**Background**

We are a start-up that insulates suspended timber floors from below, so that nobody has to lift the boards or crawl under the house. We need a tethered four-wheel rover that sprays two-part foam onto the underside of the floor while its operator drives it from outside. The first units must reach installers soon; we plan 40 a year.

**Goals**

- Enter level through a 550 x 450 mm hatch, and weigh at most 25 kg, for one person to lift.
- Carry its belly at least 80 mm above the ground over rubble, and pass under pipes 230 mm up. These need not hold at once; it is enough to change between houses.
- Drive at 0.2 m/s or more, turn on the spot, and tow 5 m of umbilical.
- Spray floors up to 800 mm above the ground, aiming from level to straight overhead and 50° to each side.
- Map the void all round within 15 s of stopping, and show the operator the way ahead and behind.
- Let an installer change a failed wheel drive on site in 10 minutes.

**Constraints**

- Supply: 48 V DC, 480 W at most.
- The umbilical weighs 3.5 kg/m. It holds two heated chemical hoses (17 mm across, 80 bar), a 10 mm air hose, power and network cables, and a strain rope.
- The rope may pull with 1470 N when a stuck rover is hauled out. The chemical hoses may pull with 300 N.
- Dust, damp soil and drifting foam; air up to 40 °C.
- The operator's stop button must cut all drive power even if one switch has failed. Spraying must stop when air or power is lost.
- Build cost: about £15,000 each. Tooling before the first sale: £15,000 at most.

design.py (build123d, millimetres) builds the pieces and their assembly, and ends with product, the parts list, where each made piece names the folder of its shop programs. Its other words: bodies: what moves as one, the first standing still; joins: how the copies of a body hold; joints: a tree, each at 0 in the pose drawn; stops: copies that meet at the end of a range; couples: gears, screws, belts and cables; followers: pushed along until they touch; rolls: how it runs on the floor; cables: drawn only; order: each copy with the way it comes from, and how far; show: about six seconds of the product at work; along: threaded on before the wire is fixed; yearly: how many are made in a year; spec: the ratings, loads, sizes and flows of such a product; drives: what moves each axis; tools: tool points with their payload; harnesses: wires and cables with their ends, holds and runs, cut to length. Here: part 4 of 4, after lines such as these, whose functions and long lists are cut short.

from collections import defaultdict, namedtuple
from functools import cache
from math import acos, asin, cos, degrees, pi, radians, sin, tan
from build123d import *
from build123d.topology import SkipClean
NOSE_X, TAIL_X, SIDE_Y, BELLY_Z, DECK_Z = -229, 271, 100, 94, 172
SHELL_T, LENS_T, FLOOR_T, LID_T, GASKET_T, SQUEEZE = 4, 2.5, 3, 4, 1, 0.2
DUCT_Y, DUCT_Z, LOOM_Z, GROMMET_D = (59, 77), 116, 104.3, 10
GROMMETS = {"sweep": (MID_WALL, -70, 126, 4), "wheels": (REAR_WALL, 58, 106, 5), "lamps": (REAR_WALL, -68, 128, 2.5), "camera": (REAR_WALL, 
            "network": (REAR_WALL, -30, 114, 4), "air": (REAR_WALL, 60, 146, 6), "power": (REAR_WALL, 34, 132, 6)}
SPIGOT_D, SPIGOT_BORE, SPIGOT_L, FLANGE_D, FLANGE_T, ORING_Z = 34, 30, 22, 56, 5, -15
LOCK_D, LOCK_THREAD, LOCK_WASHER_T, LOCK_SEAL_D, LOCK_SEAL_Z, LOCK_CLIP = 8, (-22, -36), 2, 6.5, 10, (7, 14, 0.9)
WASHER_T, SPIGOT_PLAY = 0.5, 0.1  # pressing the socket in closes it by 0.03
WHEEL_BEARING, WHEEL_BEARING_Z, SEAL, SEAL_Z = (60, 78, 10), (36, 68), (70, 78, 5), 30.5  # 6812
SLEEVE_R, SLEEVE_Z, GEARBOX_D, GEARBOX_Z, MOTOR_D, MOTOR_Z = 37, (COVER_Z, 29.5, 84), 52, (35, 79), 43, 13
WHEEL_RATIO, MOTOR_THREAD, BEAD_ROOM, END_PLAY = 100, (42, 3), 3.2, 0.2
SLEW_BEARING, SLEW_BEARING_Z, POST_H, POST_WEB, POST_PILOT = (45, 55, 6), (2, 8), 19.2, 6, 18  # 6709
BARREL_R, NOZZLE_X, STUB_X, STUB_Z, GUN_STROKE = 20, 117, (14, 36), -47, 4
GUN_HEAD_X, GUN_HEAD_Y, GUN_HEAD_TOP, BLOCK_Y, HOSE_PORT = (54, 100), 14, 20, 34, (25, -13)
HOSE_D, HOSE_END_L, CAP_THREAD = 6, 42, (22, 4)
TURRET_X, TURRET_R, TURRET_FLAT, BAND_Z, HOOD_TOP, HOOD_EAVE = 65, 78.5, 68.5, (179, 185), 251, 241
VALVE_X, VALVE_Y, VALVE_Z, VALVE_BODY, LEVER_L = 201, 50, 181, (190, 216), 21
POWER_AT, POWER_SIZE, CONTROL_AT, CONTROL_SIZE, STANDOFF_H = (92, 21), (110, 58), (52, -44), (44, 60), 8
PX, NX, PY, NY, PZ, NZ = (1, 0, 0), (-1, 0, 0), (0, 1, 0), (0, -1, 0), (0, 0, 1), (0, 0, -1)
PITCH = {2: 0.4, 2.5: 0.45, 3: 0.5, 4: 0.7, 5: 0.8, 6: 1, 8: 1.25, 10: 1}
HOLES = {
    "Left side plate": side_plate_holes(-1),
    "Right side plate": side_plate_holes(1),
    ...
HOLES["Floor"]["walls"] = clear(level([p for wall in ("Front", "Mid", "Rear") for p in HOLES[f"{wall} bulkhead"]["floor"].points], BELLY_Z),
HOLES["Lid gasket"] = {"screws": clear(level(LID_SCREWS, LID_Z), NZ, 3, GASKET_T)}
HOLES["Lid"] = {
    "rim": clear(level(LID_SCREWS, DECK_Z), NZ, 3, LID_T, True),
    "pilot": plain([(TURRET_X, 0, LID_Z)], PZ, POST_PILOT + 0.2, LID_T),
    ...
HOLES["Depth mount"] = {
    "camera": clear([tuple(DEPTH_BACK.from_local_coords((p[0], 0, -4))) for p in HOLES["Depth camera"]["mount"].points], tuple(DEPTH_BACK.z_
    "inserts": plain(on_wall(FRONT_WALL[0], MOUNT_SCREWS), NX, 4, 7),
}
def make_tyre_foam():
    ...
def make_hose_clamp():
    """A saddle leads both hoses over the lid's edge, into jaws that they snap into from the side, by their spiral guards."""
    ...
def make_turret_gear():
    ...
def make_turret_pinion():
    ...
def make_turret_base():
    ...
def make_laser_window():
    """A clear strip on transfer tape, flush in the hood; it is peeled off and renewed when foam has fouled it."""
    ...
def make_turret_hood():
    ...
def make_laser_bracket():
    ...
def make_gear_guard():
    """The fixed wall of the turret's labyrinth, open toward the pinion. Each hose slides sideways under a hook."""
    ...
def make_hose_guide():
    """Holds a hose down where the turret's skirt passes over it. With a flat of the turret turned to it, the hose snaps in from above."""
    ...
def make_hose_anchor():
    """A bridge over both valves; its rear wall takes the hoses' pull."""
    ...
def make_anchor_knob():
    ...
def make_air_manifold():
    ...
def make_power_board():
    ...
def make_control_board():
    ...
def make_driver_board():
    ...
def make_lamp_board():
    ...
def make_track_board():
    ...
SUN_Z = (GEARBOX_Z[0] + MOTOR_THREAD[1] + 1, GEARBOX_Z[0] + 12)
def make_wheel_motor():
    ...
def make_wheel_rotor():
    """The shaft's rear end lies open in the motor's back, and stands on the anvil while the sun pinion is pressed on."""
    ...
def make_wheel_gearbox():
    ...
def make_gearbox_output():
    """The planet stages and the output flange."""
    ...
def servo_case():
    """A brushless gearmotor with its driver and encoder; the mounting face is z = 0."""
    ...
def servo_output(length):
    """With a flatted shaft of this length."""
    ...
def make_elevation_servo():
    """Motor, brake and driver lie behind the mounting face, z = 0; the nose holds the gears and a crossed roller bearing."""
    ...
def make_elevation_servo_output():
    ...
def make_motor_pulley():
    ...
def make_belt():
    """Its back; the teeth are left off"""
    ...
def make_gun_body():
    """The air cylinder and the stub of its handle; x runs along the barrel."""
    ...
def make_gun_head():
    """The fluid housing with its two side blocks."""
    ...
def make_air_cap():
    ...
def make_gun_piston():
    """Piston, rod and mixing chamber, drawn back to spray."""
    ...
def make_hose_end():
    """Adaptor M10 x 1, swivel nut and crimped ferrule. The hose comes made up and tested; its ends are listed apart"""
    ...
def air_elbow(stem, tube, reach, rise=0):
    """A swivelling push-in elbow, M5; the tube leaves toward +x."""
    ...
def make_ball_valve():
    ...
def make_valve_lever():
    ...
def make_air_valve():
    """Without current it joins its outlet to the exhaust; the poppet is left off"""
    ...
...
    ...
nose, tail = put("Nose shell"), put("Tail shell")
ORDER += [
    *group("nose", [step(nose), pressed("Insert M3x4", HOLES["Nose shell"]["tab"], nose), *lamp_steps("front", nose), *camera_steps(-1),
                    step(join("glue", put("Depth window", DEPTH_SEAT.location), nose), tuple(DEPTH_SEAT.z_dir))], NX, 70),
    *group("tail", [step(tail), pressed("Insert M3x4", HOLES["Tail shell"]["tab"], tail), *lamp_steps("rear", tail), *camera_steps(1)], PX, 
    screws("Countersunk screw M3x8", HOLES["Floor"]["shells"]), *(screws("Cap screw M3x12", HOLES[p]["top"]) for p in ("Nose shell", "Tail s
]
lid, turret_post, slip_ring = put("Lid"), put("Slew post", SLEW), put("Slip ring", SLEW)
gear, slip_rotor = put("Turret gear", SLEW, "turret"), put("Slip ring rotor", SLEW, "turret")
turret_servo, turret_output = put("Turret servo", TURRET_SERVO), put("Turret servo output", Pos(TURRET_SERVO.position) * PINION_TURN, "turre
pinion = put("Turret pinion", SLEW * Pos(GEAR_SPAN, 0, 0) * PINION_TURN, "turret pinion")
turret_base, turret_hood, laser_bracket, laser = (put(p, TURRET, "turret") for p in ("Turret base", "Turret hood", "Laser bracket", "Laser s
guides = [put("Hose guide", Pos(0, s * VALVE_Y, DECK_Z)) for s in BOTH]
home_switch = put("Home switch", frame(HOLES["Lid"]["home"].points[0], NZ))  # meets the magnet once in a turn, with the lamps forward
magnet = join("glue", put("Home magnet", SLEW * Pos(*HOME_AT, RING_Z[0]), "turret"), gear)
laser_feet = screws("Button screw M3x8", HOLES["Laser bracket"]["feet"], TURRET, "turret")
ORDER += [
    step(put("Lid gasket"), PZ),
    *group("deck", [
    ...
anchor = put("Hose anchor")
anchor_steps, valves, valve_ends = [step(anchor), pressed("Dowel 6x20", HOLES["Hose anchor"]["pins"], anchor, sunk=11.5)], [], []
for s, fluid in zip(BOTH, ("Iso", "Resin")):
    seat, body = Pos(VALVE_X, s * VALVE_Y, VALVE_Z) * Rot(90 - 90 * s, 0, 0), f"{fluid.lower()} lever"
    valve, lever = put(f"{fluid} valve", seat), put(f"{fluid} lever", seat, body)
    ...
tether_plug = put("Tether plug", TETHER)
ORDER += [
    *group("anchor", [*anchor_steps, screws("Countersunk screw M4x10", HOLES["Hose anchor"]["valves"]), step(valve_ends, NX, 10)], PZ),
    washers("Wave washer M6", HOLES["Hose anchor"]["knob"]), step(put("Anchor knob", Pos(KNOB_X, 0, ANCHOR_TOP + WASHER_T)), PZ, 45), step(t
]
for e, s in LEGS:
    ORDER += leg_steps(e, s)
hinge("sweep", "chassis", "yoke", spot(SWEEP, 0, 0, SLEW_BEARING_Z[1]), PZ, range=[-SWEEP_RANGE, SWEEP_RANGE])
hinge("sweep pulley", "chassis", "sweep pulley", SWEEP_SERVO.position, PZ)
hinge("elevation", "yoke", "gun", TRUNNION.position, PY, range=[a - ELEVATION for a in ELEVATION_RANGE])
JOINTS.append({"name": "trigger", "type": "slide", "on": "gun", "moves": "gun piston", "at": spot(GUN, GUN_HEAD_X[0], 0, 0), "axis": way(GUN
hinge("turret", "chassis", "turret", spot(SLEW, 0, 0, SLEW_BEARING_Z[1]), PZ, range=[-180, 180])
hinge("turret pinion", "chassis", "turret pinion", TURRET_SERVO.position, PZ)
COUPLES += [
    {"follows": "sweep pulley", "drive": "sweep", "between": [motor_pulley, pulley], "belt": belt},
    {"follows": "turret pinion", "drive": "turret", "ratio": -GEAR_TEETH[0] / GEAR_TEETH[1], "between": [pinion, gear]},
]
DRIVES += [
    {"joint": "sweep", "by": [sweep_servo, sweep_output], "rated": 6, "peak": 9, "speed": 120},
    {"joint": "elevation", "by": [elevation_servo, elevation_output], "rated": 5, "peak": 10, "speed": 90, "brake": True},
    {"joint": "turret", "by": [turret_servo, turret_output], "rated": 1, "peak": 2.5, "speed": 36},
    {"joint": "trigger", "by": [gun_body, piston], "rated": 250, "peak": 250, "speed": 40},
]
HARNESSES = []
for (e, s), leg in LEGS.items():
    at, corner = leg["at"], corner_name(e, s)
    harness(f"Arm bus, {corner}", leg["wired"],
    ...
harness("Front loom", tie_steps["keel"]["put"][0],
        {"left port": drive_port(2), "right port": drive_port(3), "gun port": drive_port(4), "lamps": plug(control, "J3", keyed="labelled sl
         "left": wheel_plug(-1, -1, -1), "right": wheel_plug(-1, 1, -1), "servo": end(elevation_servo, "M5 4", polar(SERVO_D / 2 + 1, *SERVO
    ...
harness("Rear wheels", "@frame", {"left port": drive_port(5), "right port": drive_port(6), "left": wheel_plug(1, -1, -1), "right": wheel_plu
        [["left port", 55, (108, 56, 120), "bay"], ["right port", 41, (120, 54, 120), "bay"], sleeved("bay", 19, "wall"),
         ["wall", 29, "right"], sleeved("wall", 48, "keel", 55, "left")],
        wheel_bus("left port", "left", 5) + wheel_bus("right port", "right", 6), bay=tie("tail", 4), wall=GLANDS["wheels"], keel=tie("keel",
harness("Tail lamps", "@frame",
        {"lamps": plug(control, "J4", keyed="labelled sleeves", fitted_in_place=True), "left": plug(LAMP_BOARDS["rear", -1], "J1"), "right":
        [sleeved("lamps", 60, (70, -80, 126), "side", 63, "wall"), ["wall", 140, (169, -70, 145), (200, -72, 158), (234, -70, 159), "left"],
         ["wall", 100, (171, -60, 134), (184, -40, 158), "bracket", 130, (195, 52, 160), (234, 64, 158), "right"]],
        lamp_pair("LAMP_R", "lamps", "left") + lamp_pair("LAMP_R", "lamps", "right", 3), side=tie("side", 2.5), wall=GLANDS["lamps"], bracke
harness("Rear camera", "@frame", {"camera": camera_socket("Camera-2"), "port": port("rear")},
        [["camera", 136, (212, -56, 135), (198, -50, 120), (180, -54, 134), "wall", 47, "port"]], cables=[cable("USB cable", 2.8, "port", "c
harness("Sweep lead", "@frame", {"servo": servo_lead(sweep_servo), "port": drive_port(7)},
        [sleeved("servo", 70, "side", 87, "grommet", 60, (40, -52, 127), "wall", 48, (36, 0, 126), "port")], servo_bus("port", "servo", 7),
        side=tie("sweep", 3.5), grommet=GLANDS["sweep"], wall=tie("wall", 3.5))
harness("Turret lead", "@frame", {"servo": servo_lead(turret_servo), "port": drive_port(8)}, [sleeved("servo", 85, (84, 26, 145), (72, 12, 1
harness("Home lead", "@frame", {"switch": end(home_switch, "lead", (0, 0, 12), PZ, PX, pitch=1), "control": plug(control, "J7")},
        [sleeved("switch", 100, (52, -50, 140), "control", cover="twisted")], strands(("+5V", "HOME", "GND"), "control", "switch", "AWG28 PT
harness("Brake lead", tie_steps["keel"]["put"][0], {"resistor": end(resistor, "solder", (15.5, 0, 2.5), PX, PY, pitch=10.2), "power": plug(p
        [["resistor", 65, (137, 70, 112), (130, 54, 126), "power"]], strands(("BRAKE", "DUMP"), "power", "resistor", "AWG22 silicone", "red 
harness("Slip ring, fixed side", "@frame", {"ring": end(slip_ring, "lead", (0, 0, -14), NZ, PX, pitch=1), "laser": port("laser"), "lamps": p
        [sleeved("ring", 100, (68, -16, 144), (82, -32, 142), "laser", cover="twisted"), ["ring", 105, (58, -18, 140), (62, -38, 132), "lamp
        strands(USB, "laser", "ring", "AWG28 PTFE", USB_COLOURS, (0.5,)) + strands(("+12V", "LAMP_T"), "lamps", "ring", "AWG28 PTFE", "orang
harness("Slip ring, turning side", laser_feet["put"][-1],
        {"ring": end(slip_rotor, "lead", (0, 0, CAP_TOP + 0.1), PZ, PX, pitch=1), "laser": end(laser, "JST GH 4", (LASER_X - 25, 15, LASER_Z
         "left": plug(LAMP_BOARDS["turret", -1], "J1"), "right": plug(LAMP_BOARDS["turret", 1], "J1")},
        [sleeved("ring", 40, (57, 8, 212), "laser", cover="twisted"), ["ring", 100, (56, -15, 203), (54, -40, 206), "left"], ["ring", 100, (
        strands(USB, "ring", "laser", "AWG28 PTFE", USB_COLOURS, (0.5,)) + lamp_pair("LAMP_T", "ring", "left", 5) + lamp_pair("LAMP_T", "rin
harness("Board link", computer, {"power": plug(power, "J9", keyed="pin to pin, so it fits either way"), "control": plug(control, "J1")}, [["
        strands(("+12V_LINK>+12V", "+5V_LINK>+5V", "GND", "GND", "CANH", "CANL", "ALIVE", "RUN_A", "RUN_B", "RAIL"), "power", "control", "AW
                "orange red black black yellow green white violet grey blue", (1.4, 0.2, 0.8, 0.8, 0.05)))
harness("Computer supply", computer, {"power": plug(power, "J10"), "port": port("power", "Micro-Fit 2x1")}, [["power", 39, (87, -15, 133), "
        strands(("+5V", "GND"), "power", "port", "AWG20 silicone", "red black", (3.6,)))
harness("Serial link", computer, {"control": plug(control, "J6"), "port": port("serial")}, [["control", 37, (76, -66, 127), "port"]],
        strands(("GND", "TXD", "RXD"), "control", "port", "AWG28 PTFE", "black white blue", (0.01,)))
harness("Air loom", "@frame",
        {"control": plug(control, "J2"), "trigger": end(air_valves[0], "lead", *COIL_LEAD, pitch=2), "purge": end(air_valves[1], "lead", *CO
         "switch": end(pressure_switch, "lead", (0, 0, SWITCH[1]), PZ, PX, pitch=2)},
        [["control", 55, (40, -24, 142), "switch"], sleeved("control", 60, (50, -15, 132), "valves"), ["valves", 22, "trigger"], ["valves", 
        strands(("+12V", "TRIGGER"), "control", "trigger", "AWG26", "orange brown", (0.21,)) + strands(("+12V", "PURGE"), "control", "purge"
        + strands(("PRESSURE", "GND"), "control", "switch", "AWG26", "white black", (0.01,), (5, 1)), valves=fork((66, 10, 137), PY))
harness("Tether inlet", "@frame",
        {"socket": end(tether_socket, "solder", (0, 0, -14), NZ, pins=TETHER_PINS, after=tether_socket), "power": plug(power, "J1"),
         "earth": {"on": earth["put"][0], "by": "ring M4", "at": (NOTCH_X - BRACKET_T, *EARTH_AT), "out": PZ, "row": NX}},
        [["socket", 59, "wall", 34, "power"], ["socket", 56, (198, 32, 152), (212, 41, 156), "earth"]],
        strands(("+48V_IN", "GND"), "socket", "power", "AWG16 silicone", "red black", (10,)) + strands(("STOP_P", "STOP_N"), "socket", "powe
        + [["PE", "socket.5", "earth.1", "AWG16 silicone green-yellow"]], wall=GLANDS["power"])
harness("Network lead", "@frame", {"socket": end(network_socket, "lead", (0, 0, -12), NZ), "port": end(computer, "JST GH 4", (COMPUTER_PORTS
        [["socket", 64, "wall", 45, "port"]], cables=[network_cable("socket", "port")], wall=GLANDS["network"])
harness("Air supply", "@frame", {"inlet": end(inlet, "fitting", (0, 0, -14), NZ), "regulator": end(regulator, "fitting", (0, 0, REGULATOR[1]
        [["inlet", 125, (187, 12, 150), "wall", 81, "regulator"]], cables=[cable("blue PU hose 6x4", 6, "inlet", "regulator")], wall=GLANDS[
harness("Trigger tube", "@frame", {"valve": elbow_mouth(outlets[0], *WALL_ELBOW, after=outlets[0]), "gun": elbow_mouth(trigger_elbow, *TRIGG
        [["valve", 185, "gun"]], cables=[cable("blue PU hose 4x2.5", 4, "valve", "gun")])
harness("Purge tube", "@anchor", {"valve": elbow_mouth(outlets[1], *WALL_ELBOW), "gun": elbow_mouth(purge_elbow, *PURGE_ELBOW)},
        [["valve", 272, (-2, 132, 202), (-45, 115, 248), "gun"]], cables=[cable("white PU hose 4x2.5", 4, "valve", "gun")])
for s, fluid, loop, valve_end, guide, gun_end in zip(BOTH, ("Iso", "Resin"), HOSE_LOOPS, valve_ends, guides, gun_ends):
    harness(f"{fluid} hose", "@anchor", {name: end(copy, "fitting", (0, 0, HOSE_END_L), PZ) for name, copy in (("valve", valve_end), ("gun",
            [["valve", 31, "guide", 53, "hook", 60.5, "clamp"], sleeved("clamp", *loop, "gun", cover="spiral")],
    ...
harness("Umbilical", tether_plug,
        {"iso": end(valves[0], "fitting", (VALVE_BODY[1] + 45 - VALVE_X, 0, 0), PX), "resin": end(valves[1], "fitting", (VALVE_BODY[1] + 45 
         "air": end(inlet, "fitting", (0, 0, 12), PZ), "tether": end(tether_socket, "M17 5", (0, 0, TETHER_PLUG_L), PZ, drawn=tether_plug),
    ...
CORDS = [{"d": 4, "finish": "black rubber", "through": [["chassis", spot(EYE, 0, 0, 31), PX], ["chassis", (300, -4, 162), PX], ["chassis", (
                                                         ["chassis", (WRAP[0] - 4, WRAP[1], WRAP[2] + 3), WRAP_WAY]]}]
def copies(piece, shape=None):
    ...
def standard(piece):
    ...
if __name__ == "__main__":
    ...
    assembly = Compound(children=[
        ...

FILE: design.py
        *copies("Hose clamp", make_hose_clamp()),  # Hose clamp
        *copies("Turret gear", make_turret_gear()),  # Turret gear
        *copies("Turret pinion", make_turret_pinion()),  # Turret pinion
        *copies("Turret base", make_turret_base()),  # Turret base
        *copies("Turret hood", make_turret_hood()),  # Turret hood
        *copies("Laser window", make_laser_window()),  # Laser window
        *copies("Laser bracket", make_laser_bracket()),  # Laser bracket
        *copies("Gear guard", make_gear_guard()),  # Gear guard
        *copies("Hose guide", make_hose_guide()),  # Hose guide
        *copies("Hose anchor", make_hose_anchor()),  # Hose anchor
        *copies("Air manifold", make_air_manifold()),  # Air manifold
        *copies("Power board", make_power_board()),  # Power board
        *copies("Control board", make_control_board()),  # Control board
        *copies("Driver board", make_driver_board()),  # Driver board
        *copies("Lamp board", make_lamp_board()),  # Lamp board
        *copies("Track board", make_track_board()),  # Track board
        *copies("Wheel motor", make_wheel_motor()),  # Wheel motor
        *copies("Wheel rotor", make_wheel_rotor()),  # Wheel rotor

        *copies("Sun pinion", ring(5, 9, SUN_Z[1] - SUN_Z[0])),  # Sun pinion
        *copies("Wheel gearbox", make_wheel_gearbox()),  # Wheel gearbox
        *copies("Gearbox output", make_gearbox_output()),  # Gearbox output
        *copies("Wheel bearing inner", bearing_ring(WHEEL_BEARING, False)),  # Wheel bearing inner
        *copies("Wheel bearing outer", bearing_ring(WHEEL_BEARING, True)),  # Wheel bearing outer
        *copies("Wheel circlip", circlip(57, 66, 2, 5)),  # Wheel circlip
        *copies("Lip seal", make_lip_seal()),  # Lip seal
        *copies("Tyre foam", make_tyre_foam()),  # Tyre foam
        *copies("Spigot seal", o_ring(SPIGOT_D - 1.6)),  # Spigot seal
        *copies("Lock seal", o_ring(LOCK_SEAL_D)),  # Lock seal
        *copies("Lock clip", circlip(*LOCK_CLIP, 5.8)),  # Lock clip
        *copies("Lock washer", ring(8.7, 16.6, LOCK_WASHER_T)),  # Lock washer
        *copies("Spring contacts", make_spring_contacts()),  # Spring contacts
        *copies("Slew bearing inner", bearing_ring(SLEW_BEARING, False)),  # Slew bearing inner
        *copies("Slew bearing outer", bearing_ring(SLEW_BEARING, True)),  # Slew bearing outer
        *copies("Slew snap ring", circlip(43.5, 48.1, 1.5, 4)),  # Slew snap ring
        *copies("Sweep servo", servo_case()),  # Sweep servo
        *copies("Sweep servo output", servo_output(16)),  # Sweep servo output
        *copies("Elevation servo", make_elevation_servo()),  # Elevation servo
        *copies("Elevation servo output", make_elevation_servo_output()),  # Elevation servo output
        *copies("Turret servo", servo_case()),  # Turret servo
        *copies("Turret servo output", servo_output(18)),  # Turret servo output
        *copies("Motor pulley", make_motor_pulley()),  # Motor pulley
        *copies("Belt", make_belt()),  # Belt
        *copies("Gun body", make_gun_body()),  # Gun body
        *copies("Gun head", make_gun_head()),  # Gun head
        *copies("Air cap", make_air_cap()),  # Air cap
        *copies("Gun piston", make_gun_piston()),  # Gun piston
        *copies("Hose end", make_hose_end()),  # Hose end
        *copies("Gun swivel", make_hose_end()),  # Gun swivel
        *copies("Purge elbow", air_elbow(*PURGE_ELBOW)),  # Purge elbow
        *copies("Trigger elbow", air_elbow(*TRIGGER_ELBOW)),  # Trigger elbow
        *copies("Air outlet", air_elbow(*WALL_ELBOW)),  # Air outlet
        *copies("Silencer", make_silencer()),  # Silencer
        *copies("Air valve", make_air_valve()),  # Air valve
        *copies("Air regulator", stem_unit(*REGULATOR, 2.2)),  # Air regulator
        *copies("Pressure switch", stem_unit(*SWITCH)),  # Pressure switch
        *copies("Air inlet", panel_fitting(12, 15, 12, 14, 4)),  # Air inlet
        *copies("Inlet nut", nut(12, 15, 4)),  # Inlet nut
        *copies("Tether socket", panel_fitting(17, 20, 10, 14)),  # Tether socket
        *copies("Tether nut", nut(17, 20, 4)),  # Tether nut
        *copies("Tether plug", make_tether_plug()),  # Tether plug
        *copies("Network socket", panel_fitting(8, 11, 5, 12)),  # Network socket
        *copies("Network nut", nut(8, 11, 3)),  # Network nut
        *copies("Eye bolt", make_eye_bolt()),  # Eye bolt
        *copies("Eye nut", nut(8, 13, 6.8)),  # Eye nut
        *copies("Iso valve", make_ball_valve()),  # Iso valve
        *copies("Iso lever", make_valve_lever()),  # Iso lever
        *copies("Resin valve", make_ball_valve()),  # Resin valve
        *copies("Resin lever", make_valve_lever()),  # Resin lever
        *copies("Anchor knob", make_anchor_knob()),  # Anchor knob
        *copies("Camera", make_camera()),  # Camera
        *copies("Depth camera", make_depth_camera()),  # Depth camera
        *copies("Laser scanner", make_laser_scanner()),  # Laser scanner
        *copies("Computer", make_computer()),  # Computer
        *copies("Slip ring", make_slip_ring()),  # Slip ring
        *copies("Slip ring rotor", make_slip_ring_rotor()),  # Slip ring rotor
        *copies("Tie mount", make_tie_mount()),  # Tie mount
        *copies("Grommet 2.5", grommet(2.5)),  # Grommet 2.5
        *copies("Grommet 4", grommet(4)),  # Grommet 4
        *copies("Grommet 5", grommet(5)),  # Grommet 5
        *copies("Grommet 6", grommet(6)),  # Grommet 6
        *copies("Home switch", panel_fitting(5, 8, 12, LID_T)),  # Home switch
        *copies("Home magnet", make_home_magnet()),  # Home magnet
        *copies("Brake resistor", make_brake_resistor()),  # Brake resistor
        *copies("Thermal pad", make_thermal_pad()),  # Thermal pad
        *copies("Index pin 5x26", fastener("ISO8734 5x26")),  # Index pin 5x26
        *copies("Index pin 4x26", fastener("ISO8734 4x26")),  # Index pin 4x26
        *copies("Wave washer M6", ring(6.4, 12, WASHER_T)),  # Wave washer M6
        *copies("Wave washer M4", ring(4.3, 9, WASHER_T)),  # Wave washer M4
        *copies("Washer M3", ring(3.2, 7, WASHER_T)),  # Washer M3
        *copies("Vent plug", make_vent_plug()),  # Vent plug
        *copies("Clinch nut", make_clinch_nut()),  # Clinch nut
        *copies("Standoff M3x8", ring(3, 4.2, STANDOFF_H)),  # Standoff M3x8
        *copies("Insert M3x4", ring(3, 4, 4, -4)),  # Insert M3x4
        *copies("Button screw M2.5x5"),  # Button screw M2.5x5
        *copies("Button screw M2.5x6"),  # Button screw M2.5x6
        *copies("Button screw M3x12"),  # Button screw M3x12
        *copies("Button screw M3x6"),  # Button screw M3x6
        *copies("Button screw M3x8"),  # Button screw M3x8
        *copies("Button screw M4x12"),  # Button screw M4x12
        *copies("Button screw M4x16"),  # Button screw M4x16
        *copies("Button screw M4x6"),  # Button screw M4x6
        *copies("Cap screw M2.5x10"),  # Cap screw M2.5x10
        *copies("Cap screw M2.5x20"),  # Cap screw M2.5x20
        *copies("Cap screw M2x6"),  # Cap screw M2x6
        *copies("Cap screw M3x12"),  # Cap screw M3x12
        *copies("Cap screw M3x20"),  # Cap screw M3x20
        *copies("Cap screw M3x6"),  # Cap screw M3x6
        *copies("Cap screw M3x8"),  # Cap screw M3x8
        *copies("Cap screw M4x10"),  # Cap screw M4x10
        *copies("Cap screw M4x55"),  # Cap screw M4x55
        *copies("Cap screw M5x20"),  # Cap screw M5x20
        *copies("Countersunk screw M3x10"),  # Countersunk screw M3x10
        *copies("Countersunk screw M3x12"),  # Countersunk screw M3x12
        *copies("Countersunk screw M3x20"),  # Countersunk screw M3x20
        *copies("Countersunk screw M3x8"),  # Countersunk screw M3x8
        *copies("Countersunk screw M4x10"),  # Countersunk screw M4x10
        *copies("Countersunk screw M4x12"),  # Countersunk screw M4x12
        *copies("Countersunk screw M4x8"),  # Countersunk screw M4x8
        *copies("Countersunk screw M5x16"),  # Countersunk screw M5x16
        *copies("Dowel 3x8"),  # Dowel 3x8
        *copies("Dowel 4x16"),  # Dowel 4x16
        *copies("Dowel 4x8"),  # Dowel 4x8
        *copies("Dowel 5x14"),  # Dowel 5x14
        *copies("Dowel 6x20"),  # Dowel 6x20
        *copies("Set screw M3x4"),  # Set screw M3x4
        *copies("Set screw M4x5"),  # Set screw M4x5
        *copies("Set screw M5x5"),  # Set screw M5x5
        *copies("Tapping screw 2.2x6.5"),  # Tapping screw 2.2x6.5
    ])


# ================================================================ product
def male(d, start, end, pitch=None, axis=PZ):
    return {"male": True, "d": d, "pitch": pitch or PITCH[d], "from": [start * c for c in axis], "to": [end * c for c in axis]}


def female(*sizes):
    return {**male(*sizes), "male": False}


def taps(piece):
    return [{"male": False, "d": h.tap[0], "pitch": PITCH[h.tap[0]], "from": list(p), "to": list(Vector(p) + Vector(h.along) * h.tap[1])}
            for h in HOLES.get(piece, {}).values() if h.tap for p in h.points]


def made(piece, material, finish, threads=()):
    return piece, {"folder": piece.lower().replace(" ", "_"), "material": material, "finish": finish, "threads": [*taps(piece), *threads]}


def bought(piece, name, finish, material, grams=None, **more):
    return piece, {"bought": name, "finish": finish, "material": material, **({"grams": grams, "threads": taps(piece)} if grams else {}), **more}


ALU, SHEET, STEEL, NYLON = "aluminium 6061-T6", "aluminium 5052-H32", "stainless steel 303", "PA12"
BLACK, ORANGE, DYED, OPAL, BRIGHT = "#232429 paint", "#d9531c paint", "#232429 plastic", "#f4f5ff plastic", "stainless steel"
WHEEL_MOTOR, WHEEL_GEARBOX = "flat brushless motor 48 V 60 W with Hall sensors", "planetary gearbox 52 mm, 100:1, 15 Nm, flange output"
SERVO = "brushless servo gearmotor 48 V 30 W, {} encoder, CAN driver, planetary {}"
SWEEP_UNIT, TURRET_UNIT = SERVO.format("batteryless multi-turn absolute", "20:1"), SERVO.format("absolute", "3:1")
ELEVATION_UNIT = SERVO.format("absolute", "64:1, power-off brake, output flange on a crossed roller bearing")
SPRAY_GUN = "automatic two-part foam gun, air purge, spring-return air cylinder, 240 bar"
BALL_VALVE = "block ball valve DN3 250 bar, {} lever"
SLIP_RING = "capsule slip ring 12.5 mm, 6 ways 2 A, USB 2.0"
AIR_STEM = [male(5, 0, -3.5)]
MOTOR_NOSE = (MOTOR_THREAD[0], GEARBOX_Z[0], GEARBOX_Z[0] + MOTOR_THREAD[1], 0.5)
GUN_NOSE = (CAP_THREAD[0], GUN_HEAD_X[1], GUN_HEAD_X[1] + CAP_THREAD[1], 1, PX)
PIECES = dict([
    made("Left side plate", ALU, BLACK),
    made("Right side plate", ALU, BLACK),
    made("Floor", SHEET, BLACK),
    made("Lid", SHEET, ORANGE),
    made("Lid gasket", "rubber EPDM", "black rubber"),
    made("Front bulkhead", ALU, BLACK),
    made("Mid bulkhead", ALU, BLACK),
    made("Rear bulkhead", ALU, "aluminium"),
    made("Tail bracket", "stainless steel 304", BRIGHT),
    made("Nose shell", NYLON, DYED),
    made("Tail shell", NYLON, DYED),
    made("Front left lens", "resin", OPAL),
    made("Front right lens", "resin", OPAL),
    made("Rear left lens", "resin", OPAL),
    made("Rear right lens", "resin", OPAL),
    made("Turret left lens", "resin", OPAL),
    made("Turret right lens", "resin", OPAL),
    made("Depth window", "PC", "clear"),
    made("Depth mount", NYLON, DYED),
    made("Cable duct", NYLON, DYED),
    made("Loom seal", "rubber EPDM", "black rubber"),
    made("Arm", ALU, ORANGE),
    made("Arm cover", SHEET, BLACK),
    made("Spigot", STEEL, BRIGHT),
    made("Arm socket", "phosphor bronze", "bronze"),
    made("Lock screw", STEEL, BRIGHT, [male(LOCK_D, *LOCK_THREAD)]),
    made("Contact carrier", NYLON, DYED),
    made("Motor sleeve", ALU, "aluminium"),
    made("Rim", ALU, "aluminium"),
    made("Hub", ALU, BLACK),
    made("Bead ring", SHEET, BLACK),
    made("Wheel cover", SHEET, ORANGE),
    made("Tyre", "rubber NR", "#45423f rubber"),
    made("Slew post", STEEL, BRIGHT),
    made("Sweep pulley", ALU, "aluminium"),
    made("Turntable", ALU, BLACK),
    made("Gimbal base", ALU, BLACK),
    made("Motor plate", SHEET, BLACK),
    made("Yoke", ALU, BLACK),
    made("Cradle", ALU, ORANGE),
    made("Hose clamp", NYLON, DYED),
    made("Turret gear", "aluminium 7075-T6", "aluminium"),
    made("Turret pinion", STEEL, BRIGHT),
    made("Turret base", ALU, ORANGE),
    made("Turret hood", NYLON, DYED),
    made("Laser window", "PC", "clear"),
    made("Laser bracket", SHEET, "aluminium"),
    made("Gear guard", NYLON, DYED),
    made("Hose guide", NYLON, "#d9531c plastic"),
    made("Hose anchor", ALU, "#3c3f45 paint"),
    made("Air manifold", ALU, "aluminium"),
    made("Power board", "FR4", "green plastic"),
    made("Control board", "FR4", "green plastic"),
    made("Driver board", "FR4", "green plastic"),
    made("Lamp board", "FR4", "green plastic"),
    made("Track board", "FR4", "green plastic"),
    bought("Wheel motor", WHEEL_MOTOR, BLACK, "steel", 150, threads=[male(*MOTOR_NOSE)]),
    bought("Wheel rotor", WHEEL_MOTOR, BRIGHT, "steel", 50),
    bought("Sun pinion", WHEEL_GEARBOX, BRIGHT, "steel", 3),
    bought("Wheel gearbox", WHEEL_GEARBOX, BRIGHT, "steel", 310, threads=[*taps("Wheel gearbox"), female(*MOTOR_NOSE)]),
    bought("Gearbox output", WHEEL_GEARBOX, BRIGHT, "steel", 320),
    bought("Wheel bearing inner", "ball bearing 6812-2RS 60x78x10", BRIGHT, "steel", 40),
    bought("Wheel bearing outer", "ball bearing 6812-2RS 60x78x10", BRIGHT, "steel", 65),
    bought("Wheel circlip", "circlip DIN 471 60x2", "blackened steel", "spring steel", 13, flexible=True),
    bought("Lip seal", "rotary lip seal 70x78x5 NBR", "black rubber", "rubber NBR", 6),
    bought("Tyre foam", "foam tyre insert 3.8 inch", "grey plastic", "foam", 25),
    bought("Spigot seal", "ORING 32.4x1", "black rubber", "rubber NBR"),
    bought("Lock seal", "ORING 6.5x1", "black rubber", "rubber NBR"),
    bought("Lock clip", "DIN6799 7", BRIGHT, "stainless spring steel 301", flexible=True),
    bought("Lock washer", "wedge-locking washer pair M8, 8.7x16.6x2", BRIGHT, "stainless steel 316", 2.2),
    bought("Spring contacts", "spring contact block, 4 ways, 2 mm pitch, 3 mm stroke, one leading pin, 3 A", "brass", "brass", 1),
    bought("Slew bearing inner", "ball bearing 6709-2RS 45x55x6", BRIGHT, "steel", 10),
    bought("Slew bearing outer", "ball bearing 6709-2RS 45x55x6", BRIGHT, "steel", 15),
    bought("Slew snap ring", "snap ring (circlip) SW 45", "blackened steel", "spring steel", 4, flexible=True),
    bought("Sweep servo", SWEEP_UNIT, BLACK, "aluminium", 220),
    bought("Sweep servo output", SWEEP_UNIT, BRIGHT, "steel", 55),
    bought("Elevation servo", ELEVATION_UNIT, BLACK, "aluminium", 270),
    bought("Elevation servo output", ELEVATION_UNIT, BRIGHT, "steel", 70),
    bought("Turret servo", TURRET_UNIT, BLACK, "aluminium", 200),
    bought("Turret servo output", TURRET_UNIT, BRIGHT, "steel", 55),
    bought("Motor pulley", "timing pulley HTD 14-5M-9, bore 8", BRIGHT, "steel", 24),
    bought("Belt", "timing belt HTD 360-5M-9", "black rubber", "rubber CR", 12),
    bought("Gun body", SPRAY_GUN, BLACK, "aluminium", 560),
    bought("Gun head", SPRAY_GUN, "#4b4b4a paint", "steel", 720, threads=[*taps("Gun head"), male(*GUN_NOSE)]),
    bought("Air cap", SPRAY_GUN, "#77756f paint", "stainless steel 303", 50, threads=[female(*GUN_NOSE)]),
    bought("Gun piston", SPRAY_GUN, BRIGHT, "stainless steel 420", 110),
    bought("Hose end", "crimped hose end DN3 with swivel nut and M10x1 adaptor, 250 bar", BRIGHT, "stainless steel 316", 30, threads=[male(10, 0, -5)]),
    bought("Gun swivel", "crimped hose end DN3 with live swivel, M10x1, 250 bar", BRIGHT, "stainless steel 316", 30, threads=[male(10, 0, -5)]),  # turns under pressure
    bought("Purge elbow", "long swivel elbow M5 for 4 mm tube", "#b3a98c paint", "brass", 10, threads=AIR_STEM),
    bought("Trigger elbow", "push-in elbow M5 for 4 mm tube", "brass", "brass", 4, threads=AIR_STEM),
    bought("Air outlet", "long push-in elbow M5 for 4 mm tube", "brass", "brass", 9, threads=AIR_STEM),
    bought("Silencer", "sintered bronze exhaust silencer M5, long body", "brass", "brass", 6, threads=AIR_STEM),
    bought("Air valve", "3/2 solenoid valve, normally closed, 12 V 2.5 W", DYED, "PBT-GF30", 35),
    bought("Air regulator", "in-line pressure regulator 6 bar, M5 to 6 mm tube", "aluminium", "aluminium", 25, threads=[male(5, 0, -4)]),
    bought("Pressure switch", "pressure switch 5 bar, M5", "brass", "brass", 20, threads=[male(5, 0, -4)]),
    bought("Air inlet", "push-in bulkhead union M12x1, 10 to 6 mm tube", "brass", "brass", 22, threads=[male(12, 0, -14, 1)]),
    bought("Inlet nut", "panel nut M12x1", "brass", "brass", 3, threads=[female(12, 0, 4, 1)]),
    bought("Tether socket", "M17 panel socket, 4 contacts and earth, 14 A", BRIGHT, "brass", 30, threads=[male(17, 0, -14, 1), male(17, 3.5, 10, 1)]),
    bought("Tether nut", "panel nut M17x1", BRIGHT, "brass", 4, threads=[female(17, 0, 4, 1)]),
    bought("Tether plug", "M17 cable plug, 14 A", BLACK, "brass", 45, threads=[female(17, 3.5, 11, 1)]),
    bought("Network socket", "M8 screened Ethernet panel socket, D-coded", BRIGHT, "brass", 8, threads=[male(8, 0, -12, 1)]),
    bought("Network nut", "panel nut M8x1", BRIGHT, "brass", 1.5, threads=[female(8, 0, 3, 1)]),
    bought("Eye bolt", "eye bolt M8x13, stainless", BRIGHT, "stainless steel 316", 40, threads=[male(8, 0, -13)]),
    bought("Eye nut", "ISO4032 M8", BRIGHT, "stainless steel 304"),
    bought("Iso valve", BALL_VALVE.format("red"), "#6b6662 paint", "stainless steel 316", 115, threads=taps("Ball valve")),
    bought("Iso lever", BALL_VALVE.format("red"), "#8e2733 paint", "stainless steel 316", 10),
    bought("Resin valve", BALL_VALVE.format("blue"), "#6b6662 paint", "stainless steel 316", 115, threads=taps("Ball valve")),
    bought("Resin lever", BALL_VALVE.format("blue"), "#27408e paint", "stainless steel 316", 10),
    bought("Anchor knob", "fluted thumb screw M6x38", "blackened steel", "steel", 55, threads=[male(6, -20, -38)]),
    bought("Camera", "sealed USB camera 5 MP, 165 degrees, 5 V 1 W", BLACK, "aluminium", 12),
    bought("Depth camera", "stereo depth camera, USB, 5 V 3.5 W", "aluminium", "aluminium", 72),
    bought("Laser scanner", "2D laser scanner, 240 degrees, USB, 5 V 2.5 W", "black plastic", "PC", 160),
    bought("Computer", "Jetson Nano computer on a carrier board with heat spreader, 5 V 10 W", "green plastic", "aluminium", 130),
    bought("Slip ring", SLIP_RING, "black plastic", "PBT-GF30", 6),
    bought("Slip ring rotor", SLIP_RING, "black plastic", "PBT-GF30", 4),
    bought("Tie mount", "self-adhesive cable tie mount 12x12", "white plastic", "PA6", 0.3),
    *(bought(f"Grommet {bore}", f"slit cable grommet {GROMMET_D}x{bore}", "black rubber", "rubber EPDM", 1) for *_, bore in GROMMETS.values()),
    bought("Home switch", "Hall switch M5, open collector, 5 V 0.03 W", BRIGHT, "stainless steel 303", 3, threads=[male(5, 0, -LID_T)]),
    bought("Home magnet", "MAGNET 6x3", BRIGHT, "steel"),
    bought("Brake resistor", "power resistor 18 ohm 100 W, TO-247, insulated base", "black plastic", "PBT-GF30", 6),
    bought("Thermal pad", "insulating silicone gap pad 60x15x6, 3 W/mK, adhesive on one side", "grey rubber", "rubber silicone", 15),
    bought("Index pin 5x26", "hardened dowel pin ISO 8734 5x26", BRIGHT, "stainless steel 420", 4),
    bought("Index pin 4x26", "hardened dowel pin ISO 8734 4x26", BRIGHT, "stainless steel 420", 2.5),
    bought("Wave washer M6", "DIN137 M6", BRIGHT, "stainless spring steel 301"),
    bought("Wave washer M4", "DIN137 M4", BRIGHT, "stainless spring steel 301"),
    bought("Washer M3", "ISO7089 M3", BRIGHT, "stainless steel 304"),
    bought("Vent plug", "porous polyethylene vent plug 3.1x3", "black plastic", "HDPE", 0.02),
    bought("Clinch nut", "CLINCH M6", BRIGHT, "stainless steel 17-4PH"),  # the hardened kind, for stainless sheet
    bought("Standoff M3x8", "STANDOFF M3x8", BRIGHT, "stainless steel 303"),
    bought("Insert M3x4", "INSERT M3x4", "brass", "brass"),
    *(bought(piece, standard(piece), BRIGHT, "stainless steel 304") for piece in PLACES if standard(piece)),
])

FLOWS = []
for fluid, medium, valve, valve_end, gun_end in zip(("iso", "resin"), ("isocyanate", "polyol"), valves, valve_ends, gun_ends):
    to_gun, from_valve = (spot(AT[hose_end], 0, 0, HOSE_END_L - 2) for hose_end in (valve_end, gun_end))
    FLOWS += [
        {"of": medium, "bar": 80, "in": spot(AT[valve], VALVE_BODY[1] + 43 - VALVE_X, 0, 0), "out": to_gun, "open": {f"{fluid} lever": 0}, "shut": {f"{fluid} lever": 90}, "bore": 2.5},
        {"of": medium, "bar": 80, "in": from_valve, "out": spot(GUN, NOZZLE_X - 2, 0, 0), "open": {"trigger": 0}, "shut": {"trigger": GUN_STROKE}, "bore": 1},
    ]

product = {
    "name": "Underfloor insulation spraying rover",
    "yearly": 40,
    "pieces": PIECES,
    "bodies": BODIES,
    "joins": JOINS,
    "joints": JOINTS,
    "stops": [{"joint": "trigger", "at": 0, "between": [piston, gun_body]}, {"joint": "trigger", "at": GUN_STROKE, "between": [piston, air_cap]}],
    "couples": COUPLES,
    "followers": FOLLOWERS,
    "drives": DRIVES,
    "tools": [{"on": air_cap, "at": spot(GUN, NOZZLE_X, 0, 0), "payload_kg": 0.5}],  # the spray's recoil and foam that builds up
    "rolls": {"along": NX, "wheels": WHEELS},
    "harnesses": HARNESSES,
    "cables": CORDS,
    "order": ORDER,
    "show": [
        {"move": {"roll": 250, "turret": 50, "elevation": -35, "trigger": GUN_STROKE}, "light": True, "seconds": 1.5},
        {"move": {"turret": 0, "sweep": -50, "elevation": -10}, "seconds": 1.4},
        {"move": {"trigger": 0}, "seconds": 0.2},
        {"move": {"sweep": 50}, "seconds": 0.9},
        {"move": {"elevation": 20}, "seconds": 0.4},
        {"move": {"sweep": -50}, "seconds": 0.9},
        {"move": {"roll": 0, "sweep": 0, "elevation": 0}, "seconds": 1.2},
    ],
    "spec": {"size": [TAIL_X - NOSE_X, 400, HOOD_TOP + 25], "grams": 22000, "volts": 48, "watts": 480,
             "loads": [{"on": "Eye bolt-1", "newtons": 1470, "way": PX}, {"on": anchor, "newtons": 300, "way": PX}], "flows": FLOWS},
}
